Health clubs buy our machines for members who walk and run on them ten hours a day.
We need a motorized treadmill for these clubs, 3,000 a year.

1. Users weigh up to 160 kg. The belt reaches at least 16 km/h and runs all day in rooms of up to 30 °C, indoors and dry.
2. The running surface is at least 500 mm wide and 1,200 mm long.
3. It gives 5 to 15 mm at mid-length under the heaviest user standing still, and no footfall meets a hard stop.
4. The grade is set under power with the user aboard, from -2% or lower to +12% or higher, and stays set without mains.
5. The step-up is at most 360 mm when level.
6. It fits a floor space of 2,450 x 1,150 mm. With its upper part off, it passes a 950 mm doorway.
7. It weighs at most 250 kg. Two people can roll it away, lifting at most 700 N together.
8. Either handrail takes 800 N down at its end, and the console a 300 N pull at its top edge.
9. It runs on a 120 V, 20 A circuit, through a detachable cord with a right-angled IEC C19 connector.
10. A tether on the user's clothing, pulled with 5 to 20 N, stops the belt; so does a mains failure. From top speed it stands still within 4 s, with the user on or off it, at any grade that the machine can be set to.
11. The user gets a touch screen, sound, moving air, a pulse reading from the hands and room for a bottle.
12. Fingers can't reach rollers or drive.
13. The belt is tensioned and tracked with all covers on. The drive is reached by undoing six fasteners at most.

The maker is a mid-sized fitness-equipment works that cuts, forms, machines, joins and coats metal, moulds plastics and assembles electronics, with suppliers for castings, forgings, extrusions, timber, textiles, rubber and drives.

The designer's answer:

**What the runner asks of the machine**

A 160 kg user weighs 1,570 N. I size the deck for 1,775 N and each handrail for 900 N, 13% over the brief. A runner's footfall peaks near three times body weight, about 4.7 kN.

A waxed deck rubs at a friction of about 0.15, and at -3% the user's weight also resists. The belt then needs (0.15 + 0.03) x 1,570 = 283 N, plus some 25 N of idle drag.

**Four choices that shape it**

| Question | Chosen | Alternative | Why it loses |
|---|---|---|---|
| How the deck gives | Deck held at its ends, bending | Stiff deck on soft mounts | Its ends would sink too, and leave a step of about 8 mm at the rollers |
| How the front rises | Swinging lift frame on wheels, one ram | Ram straight to the floor | Needs 1,330 x 0.18 = 240 mm of travel, and its rod takes every sideways shove |
| What carries the handrails | One central upright | A post on each rail | Takes side loads better, but doubles covers, feet and bolting |
| What drives and brakes | Permanent-magnet DC motor | Induction motor with inverter | Can't brake into a plain resistor once the mains is gone |

**A deck that is its own spring**

The deck is birch plywood, 844 x 1,360 x 25 mm. It rocks on two pivots at the rear and rests on two rubber mounts at the front, 1,370 mm apart. With a modulus of about 9 GPa, its stiffness is 48 x 9,000 x 1.10e6 / 1,370³ = 185 N/mm. The heaviest user sags it 1,570 / 185 = 8.5 mm. An 18 mm sheet would sag 23 mm and miss the brief.

A 4.7 kN footfall bends it 25 mm. Arched rubber cushions on rails and deck meet only after 41 mm. The heights add up to the step: 85 under the rails, 100 of rail, 95 for bending and cushions, 25 of deck, 13 of foot rail and 2 of tread make 320 mm.

**Belt, rollers and drive**

The belt is 550 mm wide. The motor gives 1.8 kW at 4,000 rpm, or 4.3 N·m. Pulleys of 36 and 100 mm turn the front roller at 1,440 rpm: 5.4 m/s at the belt, and 4.3 x 2.78 / 0.036 = 330 N.

A 0.3 mm crown on the rollers centres the belt. Each end of the rear shaft is drawn back by an M10 screw, which a key reaches through a hole in the end cover. The shaft has 20 mm to tighten and 12 mm to let off.

A 120 mm fan cools the motor bay. At half its free flow, 68 m³/h, about 400 W of losses warm the air by 18 K.

**Stopping without mains**

The tether lifts a magnetic key off a reed switch. That, or a mains failure, drops a relay whose rest contact puts a 6.8 ohm resistor across the motor. The braking pull starts near the full driving pull and falls with speed.

**Raising the front**

The lift frame swings from 2 to 30 degrees below the base and sets -3 to +15% with 162 mm of ram travel. At the low end the ram's lever is 286 mm against the wheels' 498, so its 6 kN raises 3.4 kN at the wheels. The lead screw locks itself. The same wheels roll the machine when people lift its tail, where a steel plate lies behind the plastic arch.

**Handrails on one upright**

Three 50 x 40 x 3 tubes lean 25 degrees toward the user and bolt to three steel stubs. A 900 N load at a handrail's end puts 900 x 1,066 / 3 = 320 N·m on each stub at its lower bolt hole: 320,000 / 2,667 = 120 MPa, a third of what S355 bears. The 30 x 50 x 3 arm sees 900 x 610 / 5,685 = 97 MPa at the cross tube.

The cross tube, 60 x 40 x 5, is estimated to ring at 83 Hz, against 67 Hz from the motor at full speed. One 50 mm deep doesn't fit below the bottle trays.

**Pieces and processes at 3,000 a year**

| Pieces | Material | Process | What it asks |
|---|---|---|---|
| Frame, lift frame, upright, console struts | S235 box tube | Saw, drill, MIG weld, powder coat | Stock sections, room for the torch |
| Handrail frame, stubs, roller brackets | S355 | As above; brackets laser cut and bent | Bend radius of one thickness or more |
| Deck | Birch plywood | Saw, jig drill, seal, wax | Bolts 40 mm in from the ends |
| Roller tubes, hubs | Steel | Saw, bore and grind; turn and press in | Hubs 0.06 mm over size |
| Motor pulley with flywheel | Cast iron | Cast, turn, broach | Keyway right through |
| Pivot sleeves | Free-cutting steel | Turn from bar | Plain shapes |
| Foot rails; upright's sleeve | PVC; aluminium 6063-T6 | Extrude, saw | One section throughout |
| Covers, console, key | ABS, flame-retardant round the motor | Injection mould | Draft, even walls, no undercuts |
| Wheels; cushions, motor pads | PA6; rubber | Mould | Ribs; hollows |

Bought parts include the motor and its drive, ram, belts, 6205 bearings, power supplies, relay, feet, rubber mounts, screen, fans, speakers and fasteners.

**Closing an endless belt round the deck**

1. Weld and coat the frames. Fit feet, lift frame, motor bay fan and tray.
2. Pass the belt over the bare deck, add rollers, deck brackets and foot rails, and lower the whole. The roller brackets' slots are open at the top for this.
3. Fit motor, ram, electronics and base covers.
4. Bolt on the upright, slide on its sleeve, then fit hood, handrails, console and pulse bar.

**Against the brief**

| Need | Verdict |
|---|---|
| 1 Speed, load, duty | Speed met by the gearing: 5.4 m/s (19 km/h), but missed by the heaviest user at -3% (see 9). The pull, 330 N against an estimated 308 N, the heaviest user's 16 km/h within need 9's 16 A, and all-day heat to be tested. Each of his footfalls bends the deck at 4,700 x 1,370 / 4 / 87,900 = 18 MPa; its fatigue life at ten hours a day is to be worked out |
| 2 Surface | Met: 550 x 1,360 mm, for 500 x 1,200 |
| 3 Give | Met by calculation: 8.5 mm, within 5 to 15, cushions clear by 16 mm at a footfall, less some 2 mm that the front mounts give |
| 4 Grade | Range and hold met: -3 to +15%, for -2 to +12%, self-locking. With the heaviest user standing well forward, the wheels carry 1,350 + 1,570 x 1,000 / 1,330 = 2,530 N of the 3.4 kN that the ram raises. Raising him as he runs isn't shown, since his footfalls exceed the ram's 6 kN; whether it climbs between them, or must be stronger, is to be worked out |
| 5 Step-up | Met: 320 mm, of at most 360 |
| 6 Space, doorway | Met: about 2,195 x 1,010 mm in 2,450 x 1,150; base 860 mm for a 950 mm doorway |
| 7 Mass, lifting | Estimated 214 kg and 540 N; to be weighed |
| 8 Handrails, console | Handrails met by calculation: 120 MPa in the stubs. Console to be tested: 45 MPa in its struts, but its plastic shells are not worked out |
| 9 Supply | Cord met: a C20 inlet takes the right-angled C19, and a plate holds it. Current not shown yet: a plug-in machine may draw 80% of a 20 A circuit, 16 A, where full power would take an estimated 18.3 A, and 19.4 A while the ram runs. The drive's input is therefore limited to 14.5 A, which leaves 1.1 A for the ram and 0.4 A for screen, fans and controls. Nothing is spare, and the ram's supply at its full 150 W takes at least 150 / 120 = 1.25 A, so its draw is to be worked out and the drive's limit lowered to suit while the ram runs. At -2% the belt needs 292 N under the heaviest user, and his 16 km/h takes (292 x 4.44 + 400) / 120 = 14.1 A, as the 400 W of losses hardly fall. At -3% the limit holds him to (14.5 x 120 - 400) / 308 = 4.35 m/s, or 15.7 km/h, short of need 1, so the controls must keep him to -2% above that speed. Both are to be measured |
| 10 Stopping | Missed on steep grades. Estimated 3 s empty on the level; the key's pull, about 10 N, to be tested |
| 11 Comforts | Met: screen, speakers, fan, hand contacts, two trays |
| 12 Fingers | Missed at the ram's slot, where the motor bay is open from below; the rest to be tested with a probe |
| 13 Service | Met: keyholes in the end covers; four hood screws, of six allowed |

**What I accept, and what must change**

- The brake doesn't hold at rest. At +15% on fresh wax (friction 0.12), a 160 kg user who stays aboard pushes the belt with about 47 N against 25 N of drag, and it creeps at some 0.3 m/s. A spring brake on the flywheel's rim, held off only while the key's relay is powered, must finish the resistor's stop and hold the belt; its torque is to be worked out for 4 s at +15%, gently enough for a runner. The model that follows doesn't have this brake yet, nor the tension screws' stop or stronger flange, the slot's cover, the hood's rim and the belt guides' turning sleeves named below, and all five must be in before its release.
- A footfall near the console at -3% exceeds the 6 kN that the ram can raise. The wheels then carry about 1,350 N of the machine and 4,700 x 1,000 / 1,330 = 3,530 N of the footfall, which puts 4,880 x 498 / 286 = 8.5 kN on the ram. Its locked screw must hold that, so the ram is bought with a rated static load of 10 kN.
- The roller brackets carry the belt's 1,200 N each, but would give way near 2,600 N if someone overtightens the screws. A stop that limits the screws' pull, or a stronger flange, must be worked out before release.
- The motor bay is open from below at the ram's slot, and the hood has no seal. The bay fan has slots below it but no guard of its own. The motor plate reaches the front tube round the ram's head lugs, since a plate that stopped short of them would leave gaps of 25 and 30 mm for fingers. The ram's slot must still be closed to fingers, by a cover that follows the ram's swing; the ram shifts some 35 mm along the slot and tilts by 8 degrees, and the cover's guide is to be worked out. The hood needs a rim that sheds a spilled bottle clear of the mains; its shape round the leaning sleeve is to be worked out.
- The belt guides don't turn, so a belt that strays to them rubs its edge on steel. They need sleeves that turn on their screws.
- The upright's bolts lie inside its sleeve and the deck's under the foot rails, so covers come off to reach them.
- The filling of the upper handrail cover's mould is still to be proved.

design.py (build123d, millimetres) builds the pieces and their assembly, and ends with product, the parts list, where each made piece names the folder of its shop programs. Part 1 of 4:

FILE: design.py
"""Motorized treadmill. Sizes hold for the level machine: x across, y from the rear to the motor end, z up."""

from functools import cache
from math import asin, atan2, copysign, cos, degrees, hypot, radians, sin, sqrt, tan

from build123d import *


X, Y, Z = Vector(1, 0, 0), Vector(0, 1, 0), Vector(0, 0, 1)
SIDES = (1, -1)
BASE = (Align.CENTER, Align.CENTER, Align.MIN)
LEAN = 25  # of the upright, the rails' ends and both ends of the body
RAKE = tan(radians(LEAN))
WALL, THIN, DRAFT, CORE = 4, 3, 1, -0.5  # large and small mouldings; the draft of walls and of core pins
LIP_H, LIP_T, LIP_GAP = 3, 1.2, 0.2  # one shell of a pair stands in a rebate of the other; the gap is above its lip
HANDRAIL_PLAY, CONSOLE_PLAY = 1.6, 1  # on each side of the lip, since wide mouldings shrink unevenly
PILOT, CLEAR, BOSS, WELL = 3.8, 5.5, 9.6, 12  # for 4.8 tapping screws
SMALL_PILOT, SMALL_BOSS = 2.3, 6  # for 2.9 tapping screws
RIVET_HOLE, RIVET_HEAD, RIVET_L, RIVET_THREAD = 7, 9, 12, 5.5  # flush M5 rivet nuts, where a tube's wall is too thin to tap

# Frame. Box sections are (wide, high, wall, corner radius)
HALF, TOP, BOTTOM = 430, 185, 85
RAIL, RAIL_X, RAIL_Y, INSIDE = (50, 100, 3, 4.5), 405, (145, 2020), 380
SHELF = TOP - WALL  # top of the cross tubes
REAR_TUBE, REAR_TUBE_Y = (40, 40, 3, 4.5), 130
HANDLE_HALF, HANDLE_L, HANDLE_T, HANDLE_RISE = 170, 62, 4, 27  # the tail is lifted under the rear cap's arch, by a plate inside it
BEAM, BEAM_Y = (50, 30, 3, 4.5), 1552
FRONT_TUBE, FRONT_TUBE_Y = (50, 80, 4, 6), 1965
NOSE_TUBE = (40, FRONT_TUBE[1], 4, 6)  # as high as the front tube, so that the upright pries on its flanges and not on its face
LEG, LEG_LEAN, FOOT_Y, FOOT_PLATE_Z, FOOT_PLATE_T = (50, 100, 3, 24), 20, 503, 40, 12
FOOT_D, FOOT_H, FOOT_BALL = 50, 28, 11
PLATE, BEND = 6, 8  # brackets and lugs, and their inside radius
LINER = (18, 11)  # welded through a box tube where a bolt squeezes it, and dressed flush

# Deck and rollers
DECK_HALF, DECK_Y, DECK_Z, DECK_T = 422, (160, 1520), 280, 25
DECK_TOP = DECK_Z + DECK_T
JAW_T, CLAMP_W, CLAMP_T, DECK_BAR = 8, 28, 2.5, (20, 30, 3, 4.5)
DECK_BAR_Y = (DECK_Y[0] + 70, DECK_Y[1] - 15)  # the front bar keeps fingers from the roller's nip
JAW_Z = DECK_Z - JAW_T
CORNER_BOLTS = [(320, 40), (320, 105), (355, 105)]  # across, and in from the deck's end
DECK_BOLTS = [(s * x, y) for s in SIDES for x, e in CORNER_BOLTS for y in (DECK_Y[0] + e, DECK_Y[1] - e)]
ROCKER, ROCKER_SLEEVE, ROCKER_BORE = (185, 254), (14, 10.5, 10), 16  # the rear deck bracket's pivot; 25 N m clamps the sleeve
MOUNT_X, MOUNT_Y, MOUNT_D, MOUNT_H, MOUNT_STUD = 345, 1555, 50, 30, 28
GUIDE_X, GUIDE_D, GUIDE_BORE, GUIDE_L = 288, 12, 6, 30  # only a belt that strays to the roller's end meets them
CUSHION, CUSHION_Y, CUSHION_PITCH, CUSHION_WALL, UPPER_CUSHION_X = (36, 205, 27), 828, 96, 8, 398
CUSHION_SCREWS = [CUSHION_Y + s * CUSHION_PITCH / 2 for s in SIDES]
STEP_IN, STEP_OUT, STEP_Z, STEP_Y = 288, 427, 318, (151, 1526)  # foot rails
STEP_SCREWS = [(x, y) for x in (292.5, 405) for y in (388.5, 688.5, 988.5, 1288.5)]
STEP_PILOT, STEP_RIBS = 2.8, (302, 336, 371)  # the deck bolts lie between the ribs
TREAD, TREAD_X, TREAD_Y = (30, 1240, 2), (329, 360, 391), 810
ROLLER_D, ROLLER_WALL, ROLLER_HALF, ROLLER_Z, ROLLER_Y = 70, 3, 285, 270, (110, 1596)
TRUED_D, CROWN, CROWN_L, HUB_SEAT, HUB_GRIP, HUB_D = 69.6, 0.3, 150, 64.4, 0.06, 68  # the crown (ISO 22) centres the belt, and the hubs are pressed into true seats
BELT_W, BELT_T = 550, 2.5
SHAFT_D, SHAFT_PLAY, SHAFT_HALF, TENSION_X = 25, 0.05, 379, 330  # ground to a sliding fit in the inner rings, which stand still under the belt's pull
TAKE_UP, LET_OFF = 20, 12  # the idler roller's travel to the rear and to the front, from a belt that is stretched 0.4%
BEARING_D, BEARING_W, SPIGOT, HUB_PROUD = 52, 15, 20, 30  # bearing 6205, its seat clear of the press fit
SEAT_D = BEARING_D - 0.02  # N7
PIN_D, PIN_L = 3.5, 32  # across the shaft outside each bearing
PIN_X = ROLLER_HALF + HUB_PROUD + 0.5 + PIN_D / 2
FLANGE_Y, FLANGE_L, FLANGE_H = (40, 1640), 62, 62  # the roller brackets' flanges; the belt is set to pull 1200 N at each

# Drive
ROLLER_PULLEY_D, MOTOR_PULLEY_D, PULLEY_W = 100, 36, 30  # 5.4 m/s and 330 N at the walking belt
RIBS, RIB_PITCH, RIB_DEPTH, RIB_ROOT, RIB_FLANK = 10, 2.34, 2, 0.5, 20  # ribbed belt, section PJ
BELT_X = -ROLLER_HALF - PULLEY_W / 2
MOTOR_D, MOTOR_X, MOTOR_Y, MOTOR_Z, MOTOR_SHAFT, KEY, KEY_DEPTH = 125, (-252, 30), 1796, 254, 16, 5, 2.3
KEY_SEAT = Location(Plane((MOTOR_SHAFT / 2 - 3, 0, 18), Z, X))
FLYWHEEL_D, FLYWHEEL_W, FLYWHEEL_X = 140, 25, -258
MOTOR_PLATE_Z, MOTOR_PLATE_T, MOTOR_FOOT_T = 171, 5, 4
PAD_D, PAD_NECK, PAD_T, PAD_SQUEEZE = 30, 16, 3, 0.5  # a rubber bush lies on each face of the motor's foot
MOTOR_SLEEVE = (12, 9, 2 * PAD_T + MOTOR_FOOT_T)  # the bolt is tightened on it
MOTOR_SEAT = MOTOR_PLATE_Z + MOTOR_PLATE_T
MOTOR_BOLTS = [(x, MOTOR_Y + s * 80) for x in (-215, -5) for s in SIDES]
IDLER_D, IDLER_W, IDLER, IDLER_ARM_X = 44, 26, (1712, 279), -340
SENSOR_R = 40
BAY_FAN, BAY_FAN_AT, BAY_FAN_BORE, BAY_FAN_PITCH = (120, 25), (-110, 1638.5), 115.6, 105  # it blows room air over the motor and the drive, and out through the front cap
BAY_FAN_HUB, BAY_FAN_WALLS = 42, (4, 3.4, 1.5)  # its flanges, struts and leads
BAY_FAN_SCREWS = [(BAY_FAN_AT[0] + s * BAY_FAN_PITCH / 2, BAY_FAN_AT[1] + t * BAY_FAN_PITCH / 2) for s in SIDES for t in SIDES]
VENT_W, VENTS, VENT_PITCH = 8, 9, 13  # too narrow for a finger
EARTH, TRAY_EARTH = [(10, 1925), (10, 1908)], (212, 1925)  # for the mains; for the motor, the sleeve and the tray; for the tray's units
TOOTHED, TAG_T = (10, 5.3, 0.6), 0.8  # a toothed washer under each earth tag bites through the coat
SENSOR_CLIPS, CLIP_REACH = [(-25, 1682), (-320, 1648)], 8  # screws, and from a screw to the edge of its cable

# Incline. The lift frame's y runs along its arms from the pivot
PIVOT, LIFT_ANGLE, GRADES = (1341, 108), 20.5, (-3, 15)
LIFT = Pos(0, *PIVOT) * Rot(-LIFT_ANGLE, 0, 0)
LIFT_ARM, LIFT_X, LIFT_Y = (50, 75, 3, 4.5), 330, (-30, 518)  # the arms pass the rails with room for a finger
LIFT_TUBE, LIFT_TUBE_Y = (50, 50, 3, 4.5), (150, 430)
PIVOT_TUBE, PIVOT_SLEEVE = (25, 20, 56), (18, 12.5, 60)  # outside, bore, length
PIVOT_BOSS = (80, 20, 86)  # wide, thick, and as high as the rail's flat
SLEEVE_PLAY = 0.04
AXLE, AXLE_SLEEVE, WHEEL_D, WHEEL_W = (500, -12), (18, 10.5, 45), 75, 40
WHEEL_RIBS, WHEEL_RIB_T = 16, 2  # ribs tie the rim to the hub against a sideways shove
AXLE_WASHER = (30, 10.5, 2.5)  # ISO7093 M10, which keeps the wheel on its sleeve
RAM_X, RAM_HEAD, RAM_PIN, FORK, LUG_T = 90, (1890, 340), 355, 30, 10  # the incline motor; its bolts' plain shanks span fork and lugs
RAM_SLOT, RAM_SLOT_Y = 44, (1688, 1728, 1818)  # in the motor plate; its rear part is for fitting, and is then covered
RAM_GUARD_SCREWS = [(RAM_X + s * 34, 1704) for s in SIDES]
RAM_TOP, RAM_END = Vector(RAM_X, *RAM_HEAD), (LIFT * Pos(RAM_X, RAM_PIN)).position
RAM = Location(Plane(RAM_TOP, X, RAM_END - RAM_TOP))
REACH = (LIFT * Pos(0, *AXLE)).position - Vector(0, FOOT_Y, FOOT_BALL)
TILT = degrees(asin((WHEEL_D / 2 - FOOT_BALL) / REACH.length) - atan2(REACH.Z, REACH.Y))
POSE = Pos(0, FOOT_Y, FOOT_BALL) * Rot(TILT, 0, 0) * Pos(0, -FOOT_Y, -FOOT_BALL)

# Covers of the base. Both ends are bowed: (y in the middle at the frame's top, radius)
TAIL, NOSE = (-2, 1186), (2150, 1375)
END_IN, END_SEAM, END_TOP, END_Y, END_NOSE = 272, 300, 320, 150, 45
END_SCREWS = (145, 172)
INSERT, INSERT_T, INSERT_AT, INSERT_SCREWS = (103, 76, 83), 5, (108, 315), (26, 72)  # steel under each end cover's roof: wide, long, high; screws apart and down
INSERT_SEATS = [Location(Plane((s * (INSIDE + INSERT_T), *INSERT_AT), -X * s, -Z.rotate(Axis.X, 1.25))) for s in SIDES]
INSERT_HOLES = [(seat * Pos(0, s * INSERT_SCREWS[0], INSERT_SCREWS[1])).position for seat in INSERT_SEATS for s in SIDES]
CAP_DIP, CAP_FRONT, CAP_DRAIN, REAR_CAP_X = 160, 150, (250, 108), (-355, -315, 315, 355)
REAR_CAP_SEAT = Pos(0, CAP_FRONT + 20, BOTTOM) * Rot(-DRAFT, 0, 0) * Pos(0, REAR_TUBE_Y - CAP_FRONT - 20)
FRONT_CAP_SCREWS = [(x, FRONT_TUBE_Y + 12) for x in (-340, -230, 230, 340)]
OUTLET_AT, OUTLET_L, OUTLETS, OUTLET_PITCH = (295, 2035), 70, 10, 16  # for the cooling air, in the front cap under the hood
HOOD_Y, HOOD_TOP, HOOD_CROWN, HOOD_LIP, HOOD_STEP = 1528, 401, 24, 316, (276, 282)
HOOD_SKIRT = 310  # the ears' inner walls reach down to the belt's edges, and keep fingers from the roller and its pulley
COVER_Y, COVER_TOP, COVER_T, COVER_SCREW, COVER_SCREWS = 1532, 288, 4.2, (1557, 275), (1660, 1900)
COVER_LINE = [(1500, TOP - 20), (1500, COVER_TOP), (1948, COVER_TOP, 60), (1948 + (COVER_TOP - TOP + 20) * RAKE, TOP - 20)]
HOOD_FRONT_SCREW, HOOD_BOSS_X, HOOD_BOSS_Y, HOOD_BOSS_Z = (290, 2098), (388, 406), COVER_SCREW[0], 305
HOOD_GAP = 2  # round the sleeve, along which the hood comes off
GUARD_T, GUARD_SCREWS = 1.5, [(x, 166) for x in (-250, 0, 250)]

# Electrics under the hood; units are (x, y, length along y, width, height)
TRAY_T, TRAY_SCREWS = 4, [(160, 1562), (290, 1562), (160, 1951), (345, 1951)]
DRIVE, FILTER, SUPPLY, RESISTOR = (305, 1868, 110, 120, 85), (169, 1880, 75, 50, 40), (192, 1730, 159, 97, 38), (-120, 1915, 165, 40, 20)
RELAY, CONVERTER = (219, 1870, 50, 34, 47), (72, 1661, 99, 52, 33)  # the safety key drops the relay, which brakes the belt; the converter feeds all but the incline motor
TRAY_UNITS, PLATE_UNITS = (DRIVE, FILTER, SUPPLY, RELAY), (RESISTOR, CONVERTER)  # those on the motor plate lie along x
CONTROLLER, CONTROLLER_AT, STANDOFF, BOARD_T, BOARD_INSET = (110, 130), (310, 1723), 10, 1.6, 5
CONTROLLER_PLUGS = {"supply": (-48, 35), "incline": (-48, -5), "position": (-48, -35), "sensor": (-20, -58), "drive": (25, 58), "harness": (-18, 58), "converter": (-37, 58), "relay": (5, 58)}
INLET_T, INLET_Y, INLET_Z, INLET_X, INLET_CUT, INLET_PITCH = 3, 2155, 124, 57, (32, 25), 42  # IEC 60320 C20
INLET_BOX = (147, 160, 86)  # half as wide, long and high
CORD_COVER, CORD_COVER_PITCH, CORD_SPACER = (76, 30, 2), 62, (7, 4.3, 30)  # holds the cord's right-angle connector in the inlet

# Upright. Its z runs up the lean from the frame's top, its y forward
UPRIGHT = Pos(0, 2105, TOP) * Rot(LEAN, 0, 0)
POST, POST_X, POST_BOLTS, TIE, TIE_Z = (50, 40, 3, 4.5), (-115, 0, 115), (60, 200), (30, 30, 2.5, 4), (280, 680)
STUB, STUB_Y, STUB_LOW, STUB_HIGH, STUB_SCREW_Y = (50, 20), -30, 95, 230, 2111
SLEEVE = [(0, -63, 600), (150, -46, 150), (205, -27, 14), (205, 30, 14), (0, 42, 1500)]
FLUTES_REAR, FLUTE_PITCH, FLUTE_R, FLUTE_DEPTH = (100, 118, 136, 154), 18, 7, 1.5
SLEEVE_EARTH_Z, SLEEVE_END_PLAY = 110, 3
SLEEVE_PAD, SLEEVE_PAD_Z, SLEEVE_GAP = (24, 50, 12), (150, 980), 8.5  # foam on the outer posts, squeezed to the gap
COLLAR_Z, COLLAR_EAR = 1070, (272, 1680)

# Handrails
SEAM, UNDER, BAY_Z, CUP_Z = 1238, 1156, 1252, 1244.5
SADDLE = (1150, 1269, 3600)  # the top is a hollow arc: its lowest point and radius
ARM, ARM_X, ARM_Y, ARM_Z, ARM_SCREWS = (30, 50, 3, 4.5), 448, (1012, 1656), 1196, (1040, 1200, 1360)
ARM_RIBS, ARM_RIB_T = range(1020, 1541, 40), 2.8  # the upper cover sits astride the arms on them
YOKE, YOKE_Y, YOKE_ROWS, YOKE_BOLT_X, HEAD_T = (60, 40, 5, 6), 1626, (1611, 1641), 57, 10  # the thick wall keeps the yoke from ringing at the motor's speed
RIM = [(422, 984, 18), (488, 990, 18), (508, 1330, 2500), (486, 1718, 130), (0, 1838, 1100)]
CROTCH, STUB_PLAN = (420, 1535, 75), [(420, 1430, 16), (310, 1449, 18), (300, 1394, 18), (421, 1371, 45)]
KEEL = [(432, 1586, 95), (432, 1005, 12), (463, 1012, 12), (484, 1330, 2500), (466, 1700, 120), (0, 1805, 1100)]
CUP = [(282, 1580, 8), (398, 1576, 8), (392, 1684, 55), (282, 1718, 8)]
BAY = [(261, 1500), (261, 1722, 10), (0, 1775, 900)]
CUP_SCREW = (330, 1682, 1230)
PULSE_Z, PULSE_Y, PULSE_KNEE, PULSE_END, PULSE_R, PULSE_LOW = 1258, 1452, 140, 356, 28, 17
GRIP_WAY = Vector(PULSE_END - PULSE_KNEE, -40, SEAM - PULSE_Z - 0.5).normalized()
GRIP = Plane((PULSE_KNEE, PULSE_Y, PULSE_Z), GRIP_WAY, GRIP_WAY.cross(Z.cross(GRIP_WAY)))
PULSE_TUBE, PULSE_SEAT = (20, 2), 14
PULSE_SCREWS = [Vector(s * p.X, p.Y, p.Z) for s in SIDES for p in (Vector(80, PULSE_Y, PULSE_Z), GRIP.origin + GRIP_WAY * 185)]
POD = [(0, 1368, 500), (124, 1386, 16), (141, 1486, 16), (0, 1496, 900)]
CONTACT, CONTACT_FROM = (152, 0.6, 100, 9), 12  # length, thickness, degrees of wrap, corner radius
REFERENCE_W = 22  # a second plate under each grip, for the fingers
KEY_AT, KEY_SIZE, MAGNET = Vector(0, 1394, 1279), (46, 44, 9), (15, 3)
DISH_R, DISH_DEPTH, DISH_RAMP = 8.3, 0.8, 30  # it centres the key, which rides up its ramp at about 10 N
CORD, CORD_DROP, CLIP_DROP, CLIP_EYES = 3, 495, 280, (Vector(), Vector(24, 0, -36))

# Console. Its y runs up the face from the panel's lower edge, its z out of the face
SLOPE = 51.5
CONSOLE = Pos(0, 1626, 1438) * Rot(SLOPE, 0, 0)
SPLIT, FLOOR, CONSOLE_WALL, PANEL_HALF = -42, -35, 3.5, 232
FACE_PLAN = [(256, -222, 20), (265, 0, 300), (255, 325, 20), (0, 347, 1800)]
BROW = [(-25, 0, 300), (-150, 32, 60), (-203, SPLIT)]
SCREEN, SCREEN_Y = (296, 197, 8), 162.5
SCREEN_SCREWS = [(s * 170, SCREEN_Y + t * 75) for s in SIDES for t in SIDES]
SHELL_SCREWS = [(s * 222, y) for s in SIDES for y in (130, 290)]
LOW_SCREWS = [(s * 225, -110, -56) for s in SIDES]  # beside the fan
GRILLE_TOP, SLOTS, SLOT_PITCH, SLOT_W, SLOT_Y = -77, 40, 10.8, 5.5, (-178, -106)
POD_WALL, POD_FLOOR, PORE_D, PORE_PITCH, PORE_X, PORE_Y = 2.5, -22, 4.5, (13.5, 12), 142, -48
SOCKET = Pos(0, -50, -5.5) * Rot(-9.65, 0, 0)  # for headphones, on the slope in the pod's middle
SPEAKER_D, SPEAKER_EARS = 45, 27
FAN_D, FAN_HALF, FAN_Y, FAN_SCREW = 60, 160, -112, (172, -92)
STRUT, STRUT_X, STRUT_Z, STRUT_TOP, STRUT_SCREWS, STRUT_FOOT_T = (25, 25, 3, 4.5), 200, -82, 85, (-40, 65), 10
CONSOLE_BOARD, CONSOLE_BOARD_Y, BOSS_END = (150, 44), 27, -14
PLUG_PITCH = 2.5  # JST XH
CONSOLE_PLUGS = {"harness": (-51, -16), "key": (-27, -16), "pulse": (6, -16), "fan": (54, -16), "screen": (-15, 16)}


def outline(corners, w=0):
    """A face through corners (u, v) or (u, v, radius), with every side moved in by w."""
    points = [Vector(*c[:2]) for c in corners]
    sides = [(b - a).normalized() for a, b in zip(points, points[1:] + points[:1])]
    turn = copysign(1, sum(a.cross(b).Z for a, b in zip(points, points[1:] + points[:1])))
    arcs = []
    for p, corner, a, b in zip(points, corners, sides[-1:] + sides, sides):
        bend = atan2(a.cross(b).Z, a.dot(b))
        p += Z.cross(a + b) * (turn * w / (1 + a.dot(b)))
        r = max(corner[2] - w * turn * copysign(1, bend), 0.5) if corner[2:] else 0
        run = r * tan(abs(bend) / 2)
        arcs.append((p - a * run, a, p + b * run))
    edges = []
    for (start, way, end), following in zip(arcs, arcs[1:] + arcs[:1]):
        if start != end:
            edges.append(Edge.make_tangent_arc(start, way, end))
        edges.append(Edge.make_line(end, following[0]))
    face = Face(Wire(edges))
    return face if face.normal_at().Z > 0 else -face


def both(half):
    """The corners of a right half, and their mirror image."""
    return half + [(-c[0], *c[1:]) for c in reversed(half) if c[0]]


def oblong(x0, x1, y0, y1, *radius):
    return [(x, y, *radius) for x, y in ((x0, y0), (x1, y0), (x1, y1), (x0, y1))]


def flipped(corners, side):
    return [(side * c[0], *c[1:]) for c in corners]


def prism(corners, start, end, draft=0, w=0, plane=Plane.XY):
    """An outline carried from start to end along the plane's normal, narrowing by draft."""
    insets = (w, w + abs(end - start) * tan(radians(draft)))
    return Solid.make_loft([(plane.offset(h) * outline(corners, i)).outer_wire() for h, i in zip((start, end), insets)], ruled=True)


def slab(corners, w=0, x=(-600, 600)):
    """A side view (y, z), carried across."""
    return Solid.extrude(Plane.YZ.offset(x[0]) * outline(corners, w), X * (x[1] - x[0]))


def peg(at, way, d, length, draft=0):
    """A round pin from a point, widening by draft."""
    plane = Plane(at, z_dir=way)
    return Solid.make_cone(d / 2, d / 2 + length * tan(radians(draft)), length, plane) if draft else Solid.make_cylinder(d / 2, length, plane)


def wells(seats, way, w, depth=120):
    """The hollows in which screw heads sit, as seen from w inside the moulding."""
    return [peg(Vector(p) - way * w, way, WELL + 1.4 * w, depth, DRAFT) for p in seats]


def bosses(tips, inside, d=BOSS, draft=0.6):
    """Screw bosses, from their tips up to the wall of a moulding."""
    return [(peg(p, Z, d, 70, draft) & inside).solids().sort_by_distance(p)[0] for p in tips]


def pilots(tips, inside):
    """The holes in those bosses, cored up to the wall."""
    return bosses(tips, inside, PILOT, CORE)


def pins(points, way, d, length, draft=0):
    return [peg(p, way, d, length, draft) for p in points]


def lip(plan, z, play, rebate=False):
    """The inner edge of a shell's rim, standing on its seam; or the rebate that takes it, behind a skirt as thick as the lip."""
    room, gap = play * rebate, LIP_GAP * rebate
    return prism(plan, z - gap, z + LIP_H + gap, w=LIP_T + play - room) - prism(plan, z - 1, z + LIP_H + 1, w=2 * LIP_T + play + room)

def rivet_holes(points, way):
    """Countersunk, through one wall of a tube."""
    r, sunk = RIVET_HOLE / 2, (RIVET_HEAD - RIVET_HOLE) / 2
    return [aim(p, way) * turned([(0, 0), (r + sunk, 0), (r, sunk), (r, 5), (0, 5)]) for p in points]


def bow(corners, end, w=0):
    """A side view (outward, z) swept along a bowed end of the body."""
    middle, radius = end
    out = 1 if end is NOSE else -1
    side = Plane.YZ * outline([(middle + out * c[0], *c[1:]) for c in corners], w)
    axis = Axis((0, middle - out * radius, 0), Z)
    return Solid.revolve(side.rotate(axis, -35), 70, axis)


def tube(section, start, end, axis=Y, cuts=(0, 0), holes=()):
    """A sawn box tube about X, Y or Z. Its ends are slanted by cuts, about X."""
    wide, high, wall, r = section
    plane = Plane((0, 0, 0), Y if axis == X else X, axis)
    with BuildPart() as length:
        with BuildSketch(plane.offset(start - 50)):
            RectangleRounded(wide, high, r)
            RectangleRounded(wide - 2 * wall, high - 2 * wall, r - wall, mode=Mode.SUBTRACT)
        extrude(amount=end - start + 100)
        for at, cut, keep in zip((start, end), cuts, (Keep.TOP, Keep.BOTTOM)):
            split(bisect_by=Plane(axis * at, z_dir=axis.rotate(Axis.X, cut)), keep=keep)
        if holes:
            add(holes, mode=Mode.SUBTRACT)
    return length.part

def plate(corners, t, holes=()):
    """A flat plate on z = 0, with holes (x, y, d)."""
    with BuildPart() as flat:
        with BuildSketch():
            add(outline(corners))
            for x, y, d in holes:
                with Locations((x, y)):
                    Circle(d / 2, mode=Mode.SUBTRACT)
        extrude(amount=t)
    return flat.part


def flange(t, r, height, y0, y1):
    """A bend along Y and the leg that rises from it; its outer faces lie on x = 0 and z = 0."""
    with BuildPart() as leg:
        with BuildSketch(Plane.XZ.offset(-y1)):
            with Locations((r + t, r + t)):
                Circle(r + t)
                Circle(r, mode=Mode.SUBTRACT)
            Rectangle(r + t, r + t, align=Align.MIN, mode=Mode.INTERSECT)
            with Locations((0, r + t)):
                Rectangle(t, height - r - t, align=Align.MIN)
        extrude(amount=y1 - y0)
        fillet(leg.edges().filter_by(Axis.X).group_by(Axis.Z)[-1], 4)
    return leg.part


def turned(profile):
    """A profile (radius, z) revolved about Z."""
    with BuildPart() as piece:
        with BuildSketch(Plane.XZ):
            add(outline(profile))
        revolve(axis=Axis.Z)
    return piece.part


def ring(d, bore, length):
    return turned(oblong(bore / 2, d / 2, 0, length))


def up_to(z, y=0):
    """How far up the upright a height lies, on the line y forward of its axis."""
    return (z - TOP) / cos(radians(LEAN)) - y * RAKE


def aim(at, way):
    return Location(Plane(at, z_dir=way))


def side_on(x):
    """Stands a flat piece, drawn as a side view, on the plane x."""
    return Location(Plane.YZ.offset(x))


# Covers of the base. A body is a moulding's outside, moved in by w.

@cache
def end_cover_body(side, w):
    top = END_TOP - END_Y * tan(radians(1.5 * DRAFT))
    profile = [(0, TOP), ((top - TOP) * RAKE, top, END_NOSE), (-300, 2 * END_TOP - top), (-300, TOP)]
    with BuildPart() as body:
        add(bow(profile, TAIL, w))
        add(prism(flipped(oblong(END_IN - 1, HALF, 100, 400), side), -200, 60, DRAFT * 0.75, w, Plane.XZ), mode=Mode.INTERSECT)
        fillet([e for e in body.edges(Select.NEW) if e.center().Z > TOP + 5 and e.center().Y < 190], 7 - w)
    return body.part


def end_seam(side):
    return slab(oblong(-50, 200, TOP + 1, 340), x=(side * END_SEAM - 0.6, side * END_SEAM + 0.6)) - end_cover_body(side, 0.7)


def make_end_cover(side, drilled=True):
    mouth = [(END_Y, 340), (END_Y, 265), (END_Y + 90 * RAKE, 175), (260, 175), (260, 340)]
    roller = [(200, ROLLER_Z + 43), (50, ROLLER_Z + 39, 38), (50, ROLLER_Z - 41, 38), (200, ROLLER_Z - 47)]
    with BuildPart() as cover:
        add(end_cover_body(side, 0))
        add(end_cover_body(side, THIN), mode=Mode.SUBTRACT)
        add(slab(mouth), mode=Mode.SUBTRACT)
        add(slab(roller, x=sorted((side * 250, side * STEP_IN))), mode=Mode.SUBTRACT)
        add(prism(flipped([(250, END_Y), (364, END_Y), (366, 116), (384, 116), (386, 200), (250, 200)], side), 170, 260), mode=Mode.SUBTRACT)
        add(end_seam(side), mode=Mode.SUBTRACT)
        add(peg((side * TENSION_X, 30, ROLLER_Z), -Y, 15.5, 50, -DRAFT), mode=Mode.SUBTRACT)
        if drilled:
            add(pins([(side * RAIL_X, y, TOP - 1) for y in END_SCREWS], Z, CLEAR, 6), mode=Mode.SUBTRACT)
    return cover.part


@cache
def rear_cap_body(w):
    front = both([(HALF, BOTTOM, 6), (HALF, TOP, 5), (END_IN, TOP, 5), (END_IN - 14, CAP_DIP + 2, 22)])
    arch = both([(420, BOTTOM - 10), (HANDLE_HALF + 60, BOTTOM + 1 + HANDLE_RISE, 600)])
    with BuildPart() as body:
        add(bow([(-110 * RAKE, TOP - 110), (10 * RAKE, TOP + 10), (-300, TOP + 10), (-300, TOP - 110)], TAIL, w))
        add(prism(front, -CAP_FRONT - 20, 30, DRAFT, w, Plane.XZ), mode=Mode.INTERSECT)
        add(prism(arch, REAR_TUBE[0] / 2 + 5 - REAR_TUBE_Y - w, 30, -DRAFT, -w, Plane.XZ), mode=Mode.SUBTRACT)
    return body.part


def rail_end(y, way):
    """All that lies on the rails' side of their slanted end at y, less a gap."""
    y -= way * 0.5
    return [(y + 60 * RAKE, 75), (y - 60 * RAKE, 195), (y + way * 200, 195), (y + way * 200, 75)]


def make_rear_cap(drilled=True):
    with BuildPart() as cap:
        add(rear_cap_body(0))
        add(rear_cap_body(THIN), mode=Mode.SUBTRACT)
        split(bisect_by=Plane.XZ.offset(-CAP_FRONT - 19))
        add([slab(rail_end(RAIL_Y[0], 1), x=x) for x in ((-450, -368), (368, 450))], mode=Mode.SUBTRACT)
        add(slab(oblong(CAP_FRONT, 200, 120, 200)), mode=Mode.SUBTRACT)
        if drilled:
            add([peg((x, 0, -1), Z, CLEAR, 6).moved(REAR_CAP_SEAT) for x in REAR_CAP_X] + pins(across(*CAP_DRAIN, TOP), -Z, 4.5, 30), mode=Mode.SUBTRACT)
    return cap.part


@cache
def front_cap_body(w):
    with BuildPart() as body:
        add(bow([(0, TOP), (53 * RAKE, 132, 20), (53 * RAKE + 1, 70), (-400, 70), (-400, TOP)], NOSE, w))
        add(prism(oblong(-HALF, HALF, 1900, 2300), 60, 200, DRAFT * 0.75, w), mode=Mode.INTERSECT)
    return body.part


def make_front_cap():
    screws = [(s * HOOD_FRONT_SCREW[0], HOOD_FRONT_SCREW[1], TOP - 20) for s in SIDES]
    with BuildPart() as cap:
        add(front_cap_body(0))
        add(front_cap_body(WALL), mode=Mode.SUBTRACT)
        split(bisect_by=Plane.XY.offset(BOTTOM))
        add([slab(rail_end(RAIL_Y[1], -1), x=x) for x in ((-450, 3 - INSIDE), (INSIDE - 3, 450))], mode=Mode.SUBTRACT)
        add(prism(both([(390, 1850), (390, FRONT_TUBE_Y), (142, FRONT_TUBE_Y, 10), (142, 2094, 4)]), 60, 200, DRAFT, -2), mode=Mode.SUBTRACT)
        add(prism(oblong(-100, 100, 2130, 2200), 80, 146, 2), mode=Mode.SUBTRACT)  # for the inlet
        with Locations(*across(*OUTLET_AT, SHELF - 1)), GridLocations(OUTLET_PITCH, 0, OUTLETS, 1):
            add(prism(oblong(-VENT_W / 2, VENT_W / 2, -OUTLET_L / 2, OUTLET_L / 2, 2), 0, WALL + 2, DRAFT), mode=Mode.SUBTRACT)
        add(bosses(screws, front_cap_body(WALL / 2)))
        add(pins(screws, Z, PILOT, 21, CORE) + pins([(*p, SHELF - 1) for p in FRONT_CAP_SCREWS], Z, CLEAR, 6), mode=Mode.SUBTRACT)
    return cap.part


def hood_top(x):
    return HOOD_TOP - HOOD_CROWN * (x / HALF) ** 2


def hood_section(x, w, ear):
    """The hood's side view at x: the ears reach back to the foot rails, the middle is scooped."""
    top, front = hood_top(x), NOSE[0] - x * x / (2 * NOSE[1])
    rear, knee, r = (HOOD_Y, HOOD_Y + 18, 26) if ear else (1576 - 20 * (x / HOOD_STEP[0]) ** 2, 1655, 150)
    corners = [(rear - 6, TOP - 15), (rear, HOOD_LIP + (-6 if ear else 7), 8), (knee, top - 0.145 * (1850 - knee), r), (1850, top, 1100),
               (front - (top - TOP) * RAKE, top, 55), (front + 15 * RAKE, TOP - 15)]
    return (Plane.YZ.offset(x) * outline(corners, w)).outer_wire()


@cache
def hood_body(w):
    inner, outer = (x + 0.7 * w for x in HOOD_STEP)
    with BuildPart() as ear:
        add(Solid.make_loft([hood_section(x, w, True) for x in (outer, 370, HALF + 10)]))
        add(prism(oblong(0, HALF + 0.5, 1400, 2300), 150, 420, DRAFT * 0.75, w), mode=Mode.INTERSECT)
        if w < 1:
            fillet([e for e in ear.edges(Select.NEW) if e.center().Z > TOP], 7 - w)
    right = [ear.part, Solid.make_loft([hood_section(inner, w, False), hood_section(outer, w, True)], ruled=True)]
    with BuildPart() as body:
        add(Solid.make_loft([hood_section(x, w, False) for x in (-inner, 0, inner)]).fuse(*right, *[part.mirror(Plane.YZ) for part in right], glue=True))
        add(wells([(s * HOOD_FRONT_SCREW[0], HOOD_FRONT_SCREW[1], TOP + WALL) for s in SIDES], Z, w), mode=Mode.SUBTRACT)
    return body.part


def sleeve_plan(z):
    """The sleeve's outline where it passes the height z."""
    return both([(x, UPRIGHT.position.Y - (z - TOP) * RAKE + y / cos(radians(LEAN)), r * cos(radians(LEAN))) for x, y, r in SLEEVE])


def make_hood():
    tips = [(s * x, HOOD_BOSS_Y, HOOD_BOSS_Z) for s in SIDES for x in HOOD_BOSS_X]
    notch = both([sleeve_plan(hood_top(x))[k] for k, (x, *_) in enumerate(SLEEVE[:3])] + [(SLEEVE[2][0], 2250)])
    skirts = [prism(flipped(oblong(HOOD_STEP[0] - 1, STEP_IN - 1, HOOD_Y + 2, 1600), s), HOOD_LIP + 1, HOOD_SKIRT, 3) for s in SIDES]
    with BuildPart() as hood:
        add(hood_body(0))
        add(hood_body(WALL), mode=Mode.SUBTRACT)
        split(bisect_by=Plane.XY.offset(TOP))
        add(slab(COVER_LINE, -0.6), mode=Mode.SUBTRACT)
        add(prism(oblong(-420, 420, 1450, 1620), 280, HOOD_LIP, DRAFT) - skirts, mode=Mode.SUBTRACT)
        add(slab([(1500, HOOD_LIP), (HOOD_Y, HOOD_LIP), (HOOD_Y + (HOOD_LIP - COVER_TOP + 4) * RAKE, COVER_TOP - 4), (1500, COVER_TOP - 4)]) - skirts, mode=Mode.SUBTRACT)
        add(prism(notch, HOOD_TOP + 1, TOP - 15, -DRAFT * 0.75, -HOOD_GAP), mode=Mode.SUBTRACT)
        add(bosses(tips, hood_body(WALL * 0.7)))
        add(pilots(tips, hood_body(WALL * 0.6)) + pins([(s * HOOD_FRONT_SCREW[0], HOOD_FRONT_SCREW[1], TOP) for s in SIDES], Z, CLEAR, 6), mode=Mode.SUBTRACT)
    return hood.part


def make_side_cover(side, drilled=True):
    inner = STEP_OUT - COVER_T
    plan = [(INSIDE + 2, COVER_Y), (STEP_OUT, COVER_Y, 6), (STEP_OUT, 2010), (inner, 2010), (inner, COVER_Y + COVER_T, 2), (INSIDE + 2, COVER_Y + COVER_T)]
    with BuildPart() as cover:
        add(prism(flipped(plan, side), TOP, COVER_TOP + 2, 0.55))
        add(prism(flipped(oblong(394, inner + 2, COVER_Y + 2, 1980), side), TOP, TOP + THIN))
        for y in (1600, 1720, 1840, 1940):  # gussets
            add(Solid.make_loft([(Plane.XY.offset(z) * outline(flipped(oblong(x, inner + 2, y - t, y + t), side))).outer_wire()
                                 for z, x, t in ((TOP + 1, 398, 1.3), (TOP + 45, inner, 0.8))], ruled=True))
        add(slab(COVER_LINE), mode=Mode.INTERSECT)
        add(prism(flipped(oblong(370, inner - 3, 1520, 1545), side), COVER_TOP - 16, COVER_TOP + 2, -DRAFT), mode=Mode.SUBTRACT)
        add(pins([(side * RAIL_X, y, TOP) for y in COVER_SCREWS], Z, CLEAR, THIN), mode=Mode.SUBTRACT)
        if drilled:
            add(peg((side * 415, *COVER_SCREW), X * side, CLEAR, 20), mode=Mode.SUBTRACT)
    return cover.part


@cache
def cushion_body(w):
    wide, long, high = CUSHION
    with BuildPart() as body:
        add(prism(oblong(-wide / 2, wide / 2, -long / 2, long / 2, 4), -w, high + 5, 3, w))
        add(slab([(-long / 2 - 9, -30), (-long / 2 - 9, 9), (0, high + 10, 330), (long / 2 + 9, 9), (long / 2 + 9, -30)], w), mode=Mode.INTERSECT)
        add(wells([(0, s * CUSHION_PITCH / 2, CUSHION_WALL) for s in SIDES], Z, w * 1.5, 50), mode=Mode.SUBTRACT)
    return body.part


def make_cushion():
    with BuildPart() as cushion:
        add(cushion_body(0))
        fillet(cushion.edges().filter_by(lambda e: e.center().Z > 9 and (abs(e.center().X) > 12 or abs(e.center().Y) > 90) and e.bounding_box().min.Z > 5), 2)
        add(cushion_body(CUSHION_WALL), mode=Mode.SUBTRACT)
        add(pins([(0, s * CUSHION_PITCH / 2, 0) for s in SIDES], Z, CLEAR, 20), mode=Mode.SUBTRACT)
    return cushion.part


# Upright and handrails

def sleeve_section():
    skin, web, half = outline(both(SLEEVE)), POST_X[2] + POST[0] / 2 + SLEEVE_GAP, SLEEVE_PAD[0] / 2
    flutes = [(s * x, -1) for s in SIDES for x in FLUTES_REAR] + [(FLUTE_PITCH * (k - 9.5), 1) for k in range(20)]
    with BuildSketch() as section:
        add(skin)
        add(outline(both(SLEEVE), WALL), mode=Mode.SUBTRACT)
        for s in SIDES:  # a web at each side, with a channel for the pads
            add([outline(flipped(rib, s)) for rib in (oblong(web, web + WALL, -42.5, 30.5), *[oblong(web - 5.5, web + 1, y, y + WALL, 1) for y in (half, -half - WALL)])])
        for x, way in flutes:
            crest = (skin & Edge.make_line((x, 0), (x, 99 * way))).edges()[0].length
            with Locations((x, way * (crest + FLUTE_R - FLUTE_DEPTH))):
                Circle(FLUTE_R, mode=Mode.SUBTRACT)
    return section.face()


SLEEVE_EARTH = Location(Plane((0, outline(both(SLEEVE)).bounding_box().min.Y, SLEEVE_EARTH_Z), -Z, -Y))


def make_sleeve():
    with BuildPart() as sleeve:
        extrude(Pos(0, 0, -50) * sleeve_section(), up_to(UNDER) + 100)
        for z, keep in ((TOP, Keep.TOP), (UNDER - SLEEVE_END_PLAY, Keep.BOTTOM)):
            split(bisect_by=Plane((0, 0, up_to(z)), z_dir=Z.rotate(Axis.X, -LEAN)), keep=keep)
        add(peg((0, 0, 1), -Z, PILOT, WALL + 2).moved(SLEEVE_EARTH), mode=Mode.SUBTRACT)
    return sleeve.part


def make_sleeve_pad():
    wide, long, t = SLEEVE_PAD
    return plate(oblong(-wide / 2, wide / 2, -long / 2, long / 2, 3), t)


@cache
def collar_body(w):
    mouth = both([(0, 1575, 600), (170, 1592, 300), (258, 1612, 20), (258, 1748, 20), (0, 1764, 1500)])
    sections = [(COLLAR_Z, outline(sleeve_plan(COLLAR_Z), w * 1.05 - 9)), (UNDER + 4, outline(mouth, w * 1.05))]
    with BuildPart() as body:
        add(Solid.make_loft([(Pos(0, 0, z) * face).outer_wire() for z, face in sections], ruled=True))
        split(bisect_by=Plane.XY.offset(COLLAR_Z + w))
    return body.part


def make_collar():
    x, y = COLLAR_EAR
    with BuildPart() as collar:
        add(collar_body(0))
        add([prism(flipped(oblong(240, x + 12, y - 14, y + 14, 8), s), UNDER - THIN, UNDER + 1) for s in SIDES])  # ears
        add(collar_body(THIN), mode=Mode.SUBTRACT)
        split(bisect_by=Plane.XY.offset(UNDER), keep=Keep.BOTTOM)
        add(prism(sleeve_plan(COLLAR_Z + THIN / 2), COLLAR_Z - 1, COLLAR_Z + THIN + 1, w=-2), mode=Mode.SUBTRACT)
        add(pins([(s * x, y, UNDER) for s in SIDES], -Z, CLEAR, THIN), mode=Mode.SUBTRACT)
    return collar.part


@cache
def upper_cover_body(w):
    with BuildPart() as body:
        add(prism(both([CROTCH] + STUB_PLAN + RIM), SEAM - 5, 1345, 3, w - 0.26))
        add(peg((-600, SADDLE[0], SADDLE[1] + SADDLE[2]), X, 2 * (SADDLE[2] + w), 1200), mode=Mode.SUBTRACT)
        fillet(body.edges(Select.NEW), 12 - w)
        add(prism(both(BAY), BAY_Z - w, 1360, -2, -w), mode=Mode.SUBTRACT)
        add([prism(flipped(CUP, s), CUP_Z - w, 1360, -4, -w) for s in SIDES], mode=Mode.SUBTRACT)
    return body.part


def arm_rib(y, side):
    with BuildPart() as rib:
        add(prism(flipped(oblong(RIM[0][0] - 1, 520, y - ARM_RIB_T / 2, y + ARM_RIB_T / 2), side), 1290, SEAM, -CORE))
        add(upper_cover_body(WALL * 0.7), mode=Mode.INTERSECT)
        add(prism(flipped(oblong(ARM_X - ARM[0] / 2, ARM_X + ARM[0] / 2, y - 5, y + 5), side), ARM_Z + ARM[1], SEAM - 1, -3, -0.5), mode=Mode.SUBTRACT)
    return rib.part


def make_upper_cover():
    arms = [(s * ARM_X, y, ARM_Z + ARM[1]) for s in SIDES for y in ARM_SCREWS]
    cups = [(s * CUP_SCREW[0], *CUP_SCREW[1:]) for s in SIDES]
    with BuildPart() as cover:
        add(upper_cover_body(0))
        add(upper_cover_body(WALL), mode=Mode.SUBTRACT)
        split(bisect_by=Plane.XY.offset(SEAM))
        add(prism(oblong(-PULSE_END - 1.5, PULSE_END + 1.5, 1340, 1480), SEAM - 1, 1290, DRAFT), mode=Mode.SUBTRACT)
        add(prism(oblong(-STRUT_X - 20, STRUT_X + 20, 1550, 1618, 8), SEAM, BAY_Z + 1, DRAFT), mode=Mode.SUBTRACT)  # for the console frame
        add([arm_rib(y, s) for s in SIDES for y in ARM_RIBS])
        add(lip(both([CROTCH] + RIM), SEAM, HANDRAIL_PLAY, rebate=True), mode=Mode.SUBTRACT)
        add(bosses(arms, upper_cover_body(WALL * 0.7)) + pins(cups, Z, BOSS, CUP_Z - 3 - CUP_SCREW[2], 0.6))
        add(pilots(arms, upper_cover_body(WALL * 0.6)) + pins(cups, Z, PILOT, CUP_Z - 1.9 - CUP_SCREW[2], CORE), mode=Mode.SUBTRACT)
    return cover.part


LOWER_SEATS = [(s * ARM_X, y, ARM_Z - WALL) for s in SIDES for y in ARM_SCREWS] + [(s * CUP_SCREW[0], CUP_SCREW[1], CUP_SCREW[2] - WALL) for s in SIDES]


@cache
def lower_cover_body(w):
    rim = Pos(0, 0, SEAM) * outline(both([CROTCH] + RIM), w * 1.05)
    with BuildPart() as body:
        add(Solid.make_loft([(Pos(0, 0, UNDER - 2) * outline(both(KEEL), w * 1.05)).outer_wire(), rim.outer_wire()], ruled=True))
        add(slab([(900, 1300), (900, 1194), (1380, UNDER, 3000), (1900, UNDER), (1900, 1300)], w), mode=Mode.INTERSECT)
        fillet(body.edges(Select.NEW), 8 - w)
        add(wells(LOWER_SEATS, -Z, w), mode=Mode.SUBTRACT)
    return body.part


def make_lower_cover():
    ears = [(s * COLLAR_EAR[0], COLLAR_EAR[1], UNDER + 20) for s in SIDES]
    with BuildPart() as cover:
        add(lower_cover_body(0))
        add(lower_cover_body(WALL), mode=Mode.SUBTRACT)
        add(lip(both([CROTCH] + RIM), SEAM, HANDRAIL_PLAY))
        add(prism(oblong(-150, 150, 1606, 1700, 10), UNDER - 1, UNDER + 6, -DRAFT), mode=Mode.SUBTRACT)  # for the upright
        add([prism(flipped(oblong(410, 432, 1384, 1416), s), 1217, SEAM + LIP_H + 1, -2) for s in SIDES], mode=Mode.SUBTRACT)  # for the pulse tube
        add(pins(ears, -Z, BOSS, 18, DRAFT))
        add(pins(ears, -Z, PILOT, 21, CORE) + pins(LOWER_SEATS, Z, CLEAR, WALL + 1), mode=Mode.SUBTRACT)
    return cover.part


def pulse_path():
    """The steel tube inside the pulse bar, from arm to arm."""
    inner = ARM_X - ARM[0] / 2
    knee = GRIP.origin + GRIP_WAY * ((inner - 45 - PULSE_KNEE) / GRIP_WAY.X)
    half = [GRIP.origin, knee, knee + X * 45]
    with BuildLine() as path:
        FilletPolyline(*[(-p.X, p.Y, p.Z) for p in reversed(half)], *half, radius=3 * PULSE_TUBE[0])
    return path.wire()


@cache
def pulse_rod(d):
    with BuildPart() as rod:
        with BuildSketch(Plane(pulse_path() @ 0, z_dir=pulse_path() % 0)):
            Circle(d / 2)
        sweep(path=pulse_path())
    return rod.part


@cache
def under_pulse_seam():
    with BuildPart() as under:
        add(prism(oblong(-500, 500, 1300, 1560), 1150, PULSE_Z))
        for plane in (GRIP, Plane((-PULSE_KNEE, PULSE_Y, PULSE_Z), z_dir=(-GRIP.z_dir.X, GRIP.z_dir.Y, GRIP.z_dir.Z))):
            split(bisect_by=plane, keep=Keep.BOTTOM)
    return under.part

@cache
def pulse_top_body(w):
    grip = peg(GRIP.origin - GRIP_WAY * (18 + w), GRIP_WAY, 2 * (PULSE_R - w), 300)
    with BuildPart() as body:
        add(prism(both(POD), PULSE_Z - 10, 1310, 6, w - 1))
        add(slab([(1340, 1200), (1340, 1283), (1520, 1302), (1520, 1200)], w), mode=Mode.INTERSECT)
        fillet(body.edges(Select.NEW), 6 - w)
        add([grip, grip.mirror(Plane.YZ)])
        add(prism(oblong(-24, 24, 1340, KEY_AT.Y + 23, 6), KEY_AT.Z - w, 1320, -3, -w), mode=Mode.SUBTRACT)
    return body.part


PULSE_LEADS = [Vector(s * p.X, p.Y, p.Z) for s in SIDES for p in [GRIP.origin + GRIP_WAY * 150 + Z * PULSE_R]]
REFERENCE_LEADS = [p - Z * (PULSE_R + PULSE_LOW) for p in PULSE_LEADS]
DISH_RUN, KEY_PLATE_T = DISH_DEPTH / tan(radians(DISH_RAMP)), 1.6
KEY_FLOOR = DISH_DEPTH + KEY_PLATE_T + 1.8


def key_dish():
    """The key's seat, with the steel plate sunk flush in its floor."""
    r, low = DISH_R - 0.15, -DISH_DEPTH - KEY_PLATE_T
    return Pos(KEY_AT) * turned([(0, low), (r, low), (r, -DISH_DEPTH), (DISH_R, -DISH_DEPTH), (DISH_R + 2 * DISH_RUN, DISH_DEPTH), (0, DISH_DEPTH)])

def make_pulse_top():
    with BuildPart() as top:
        add(pulse_top_body(0))
        add([pulse_top_body(THIN), under_pulse_seam()], mode=Mode.SUBTRACT)
        add(prism(oblong(-PULSE_END + 1, PULSE_END - 1, 1300, 1560), 1230, 1310, -DRAFT), mode=Mode.INTERSECT)
        add(peg(KEY_AT - Z * KEY_FLOOR, Z, 2 * DISH_R + 4, KEY_FLOOR - 2, 3))
        add(key_dish(), mode=Mode.SUBTRACT)
        add([b - pulse_rod(PULSE_TUBE[0]) for b in bosses([p + Z * 5 for p in PULSE_SCREWS], pulse_top_body(THIN * 0.7))])
        add(pilots([p + Z * 5 for p in PULSE_SCREWS], pulse_top_body(THIN * 0.6)) + pins([p + Z for p in PULSE_LEADS], -Z, 4, 6, DRAFT), mode=Mode.SUBTRACT)
    return top.part


@cache
def pulse_bottom_body(w):
    section = both([(PULSE_R + 1.5, 9), (PULSE_R - 3, -PULSE_LOW, 11)])
    grip = prism(section, -18 - w, 320, 0, w, Plane(GRIP.origin, GRIP.y_dir, GRIP_WAY))
    with BuildPart() as body:
        add(prism(both(POD), PULSE_Z + 10, PULSE_Z - 24 + w, 10, w - 1.75))
        fillet(body.faces().sort_by(Axis.Z)[0].edges(), 6 - w)
        add([grip, grip.mirror(Plane.YZ)])
        add(wells([p - Z * PULSE_SEAT for p in PULSE_SCREWS], -Z, w * 0.6, 30), mode=Mode.SUBTRACT)
    return body.part


def make_pulse_bottom():
    with BuildPart() as bottom:
        add(pulse_bottom_body(0))
        add(pulse_bottom_body(THIN), mode=Mode.SUBTRACT)
        add(under_pulse_seam(), mode=Mode.INTERSECT)
        add(prism(oblong(-417, 417, 1300, 1560), 1200, 1270, DRAFT), mode=Mode.INTERSECT)
        add([peg(p - Z * (PULSE_SEAT - 1), Z, BOSS + 1, 7, -0.5) - pulse_rod(PULSE_TUBE[0]) for p in PULSE_SCREWS])
        add(pins(PULSE_SCREWS, -Z, CLEAR, 20) + pins([p - Z for p in REFERENCE_LEADS], Z, 4, 6, DRAFT), mode=Mode.SUBTRACT)
    return bottom.part


def make_contact():
    length, t, wrap, corner = CONTACT
    with BuildPart() as contact:
        with BuildSketch(Plane.XZ.rotated((-wrap / 2, 0, 0))):
            with Locations((0, PULSE_R + t / 2)):
                Rectangle(length, t)
        revolve(axis=Axis.X, revolution_arc=wrap)
        for s in SIDES:
            with BuildSketch(Plane.XY.rotated((s * wrap / 2, 0, 0))):
                Rectangle(length + 2, 2 * corner)
                with Locations((0, s * 2 * corner)):
                    RectangleRounded(length + 0.1, 4 * corner + 0.1, corner, mode=Mode.SUBTRACT)
            extrude(amount=2 * PULSE_R, mode=Mode.SUBTRACT)
    return contact.part


def make_reference_contact():
    length, t, _, corner = CONTACT
    return plate(oblong(-length / 2, length / 2, -REFERENCE_W / 2, REFERENCE_W / 2, corner), t)


@cache
def key_body(w):
    wide, long, high = KEY_SIZE
    with BuildPart() as body:
        add(prism(oblong(-wide / 2, wide / 2, -long / 2, long / 2, 7), -w, high - w, 3, w))
        fillet(body.faces().sort_by(Axis.Z)[-1].edges(), 3 - w)
    return body.part


def make_key():
    r = DISH_R - 0.1
    with BuildPart() as key:
        add(key_body(0))
        add(key_body(2), mode=Mode.SUBTRACT)
        add(turned([(0, -DISH_DEPTH), (r, -DISH_DEPTH), (r + DISH_RUN, 0), (r + DISH_RUN + 0.1, KEY_SIZE[2] - 1), (0, KEY_SIZE[2] - 1)]))
        add(peg((0, 0, -DISH_DEPTH), Z, MAGNET[0] + 0.2, KEY_SIZE[2] - 2 + DISH_DEPTH, -0.6), mode=Mode.SUBTRACT)
        add(prism(oblong(-6, 6, -KEY_SIZE[1] / 2 - 12, -KEY_SIZE[1] / 2 + 1.5, 1), 0, THIN))
        add(peg((0, -KEY_SIZE[1] / 2 - 6, 0), Z, 4, THIN), mode=Mode.SUBTRACT)
    return key.part


# Console

def brow(w=0, rise=0):
    """The side view of the console's face."""
    (y0, z0), (y1, z1) = (c[:2] for c in BROW[1:])
    corners = [(400, 0)] + BROW[:2] + [(2 * y1 - y0, 2 * z1 - z0), (400, 2 * z1 - z0)]
    return outline([(y, z + rise, *r) for y, z, *r in corners], w)


@cache
def console_front_body(w):
    with BuildPart() as body:
        add(prism(both(FACE_PLAN), SPLIT - 40, 40, 3, w - 2.1))
        add(Solid.extrude(Plane.YZ.offset(-300) * brow(w), X * 600), mode=Mode.INTERSECT)
        fillet(body.edges(Select.NEW), 12 - w)
        add(prism(oblong(-PANEL_HALF, PANEL_HALF, -260, 0), FLOOR - w, 60, -DRAFT, -w), mode=Mode.SUBTRACT)
    return body.part


def board_holes(size, at=(0, 0)):
    return [(at[0] + s * (size[0] / 2 - BOARD_INSET), at[1] + t * (size[1] / 2 - BOARD_INSET)) for s in SIDES for t in SIDES]


SPEAKER_SCREWS = [(s * PORE_X + t * SPEAKER_EARS, PORE_Y) for s in SIDES for t in SIDES]
FAN_SCREWS = [(s * FAN_SCREW[0], FAN_SCREW[1]) for s in SIDES]
SMALL_SCREWS = SCREEN_SCREWS + board_holes(CONSOLE_BOARD, (0, CONSOLE_BOARD_Y))


def console_lip(rebate=False):
    return lip(both(FACE_PLAN), SPLIT, CONSOLE_PLAY, rebate) - slab(oblong(-260, -170 - CONSOLE_PLAY * rebate, SPLIT - 5, SPLIT + 10))


def make_console_front():
    (wide, high, r), low = SCREEN, FLOOR - LOW_SCREWS[0][2]
    posts, small = [(*p, SPLIT) for p in SHELL_SCREWS], [(*p, BOSS_END) for p in SMALL_SCREWS]
    with BuildPart() as front:
        add(console_front_body(0))
        add(console_front_body(CONSOLE_WALL), mode=Mode.SUBTRACT)
        split(bisect_by=Plane.XY.offset(SPLIT))
        add(prism(oblong(-wide / 2, wide / 2, SCREEN_Y - high / 2, SCREEN_Y + high / 2, r), -5, 1, DRAFT), mode=Mode.SUBTRACT)
        add([prism(oblong(x - 0.6, x + 0.6, -1, 340), -0.7, 1) for x in (1 - PANEL_HALF, PANEL_HALF - 1)], mode=Mode.SUBTRACT)
        add(prism(oblong(5 - FAN_HALF, FAN_HALF - 5, FAN_Y - 25, FAN_Y + 25, 5), SPLIT, FLOOR + 1, DRAFT), mode=Mode.SUBTRACT)
        add([peg((s * PORE_X, PORE_Y, FLOOR + 1), -Z, SPEAKER_D - 5, 6, DRAFT) for s in SIDES] + [peg((0, SOCKET.position.Y, FLOOR + 1), -Z, 10, 6, DRAFT)], mode=Mode.SUBTRACT)
        add(console_lip(rebate=True), mode=Mode.SUBTRACT)
        add(pins(posts, Z, BOSS, -SPLIT - 2, 0.6) + pins(small, Z, SMALL_BOSS, -BOSS_END - 2, 0.6) + pins(LOW_SCREWS, Z, BOSS, low - 2, 0.6))
        add(pins(posts, Z, PILOT, -SPLIT - 3, CORE) + pins(small, Z, SMALL_PILOT, -BOSS_END - 3, CORE) + pins(LOW_SCREWS, Z, PILOT, low - 2.5, CORE), mode=Mode.SUBTRACT)
        add(pins([(*p, FLOOR) for p in SPEAKER_SCREWS], -Z, 3.4, 5) + pins([(*p, FLOOR) for p in FAN_SCREWS], -Z, CLEAR, 5), mode=Mode.SUBTRACT)
    return front.part


STRUT_SEATS = [(s * STRUT_X, y, STRUT_Z - STRUT[1] / 2 - CONSOLE_WALL) for s in SIDES for y in STRUT_SCREWS]
SHELL_SEATS = [(*p, SPLIT - CONSOLE_WALL) for p in SHELL_SCREWS] + [(x, y, z - CONSOLE_WALL) for x, y, z in LOW_SCREWS]


@cache
def console_back_body(w):
    level = Y.rotate(Axis.X, -SLOPE)
    heel, toe = (Vector(0, *BROW[2]) + level * d for d in (116, -60))
    with BuildPart() as body:
        add(prism(both(FACE_PLAN), SPLIT + 50, -140, 11, w - 9.7))
        add(slab([(toe.Y, toe.Z), (heel.Y, heel.Z, 16), (400, -60), (400, 40), (toe.Y, 40)], w), mode=Mode.INTERSECT)
        fillet(body.edges(Select.NEW), 10 - w)
        add(wells(STRUT_SEATS + SHELL_SEATS, -Z, w), mode=Mode.SUBTRACT)
    return body.part


def make_console_back():
    with BuildPart() as back:
        add(console_back_body(0))
        add(console_back_body(CONSOLE_WALL), mode=Mode.SUBTRACT)
        split(bisect_by=Plane.XY.offset(SPLIT), keep=Keep.BOTTOM)
        add(console_lip())
        add(prism(oblong(-STRUT_X - 18, STRUT_X + 18, -230, -146), SPLIT + 1, -150, DRAFT), mode=Mode.SUBTRACT)  # for the struts and the harness
        add([prism(oblong(x - 3.5, x + 3.5, -70, -10), -110, -135, DRAFT) for x in range(-140, 141, 20)], mode=Mode.SUBTRACT)  # air inlet
        add(pins(STRUT_SEATS + SHELL_SEATS, Z, CLEAR, 5), mode=Mode.SUBTRACT)
    return back.part

@cache
def grille_body(w):
    with BuildPart() as body:
        add(Solid.make_loft([(Plane.YZ.offset(x) * brow(w, rise)).outer_wire() for x, rise in ((-240, -0.5), (0, 7), (240, -0.5))]))
        add(prism(oblong(0.5 - PANEL_HALF, PANEL_HALF - 0.5, -240, GRILLE_TOP), FLOOR - w, 50, DRAFT * 0.75, w), mode=Mode.INTERSECT)
    return body.part
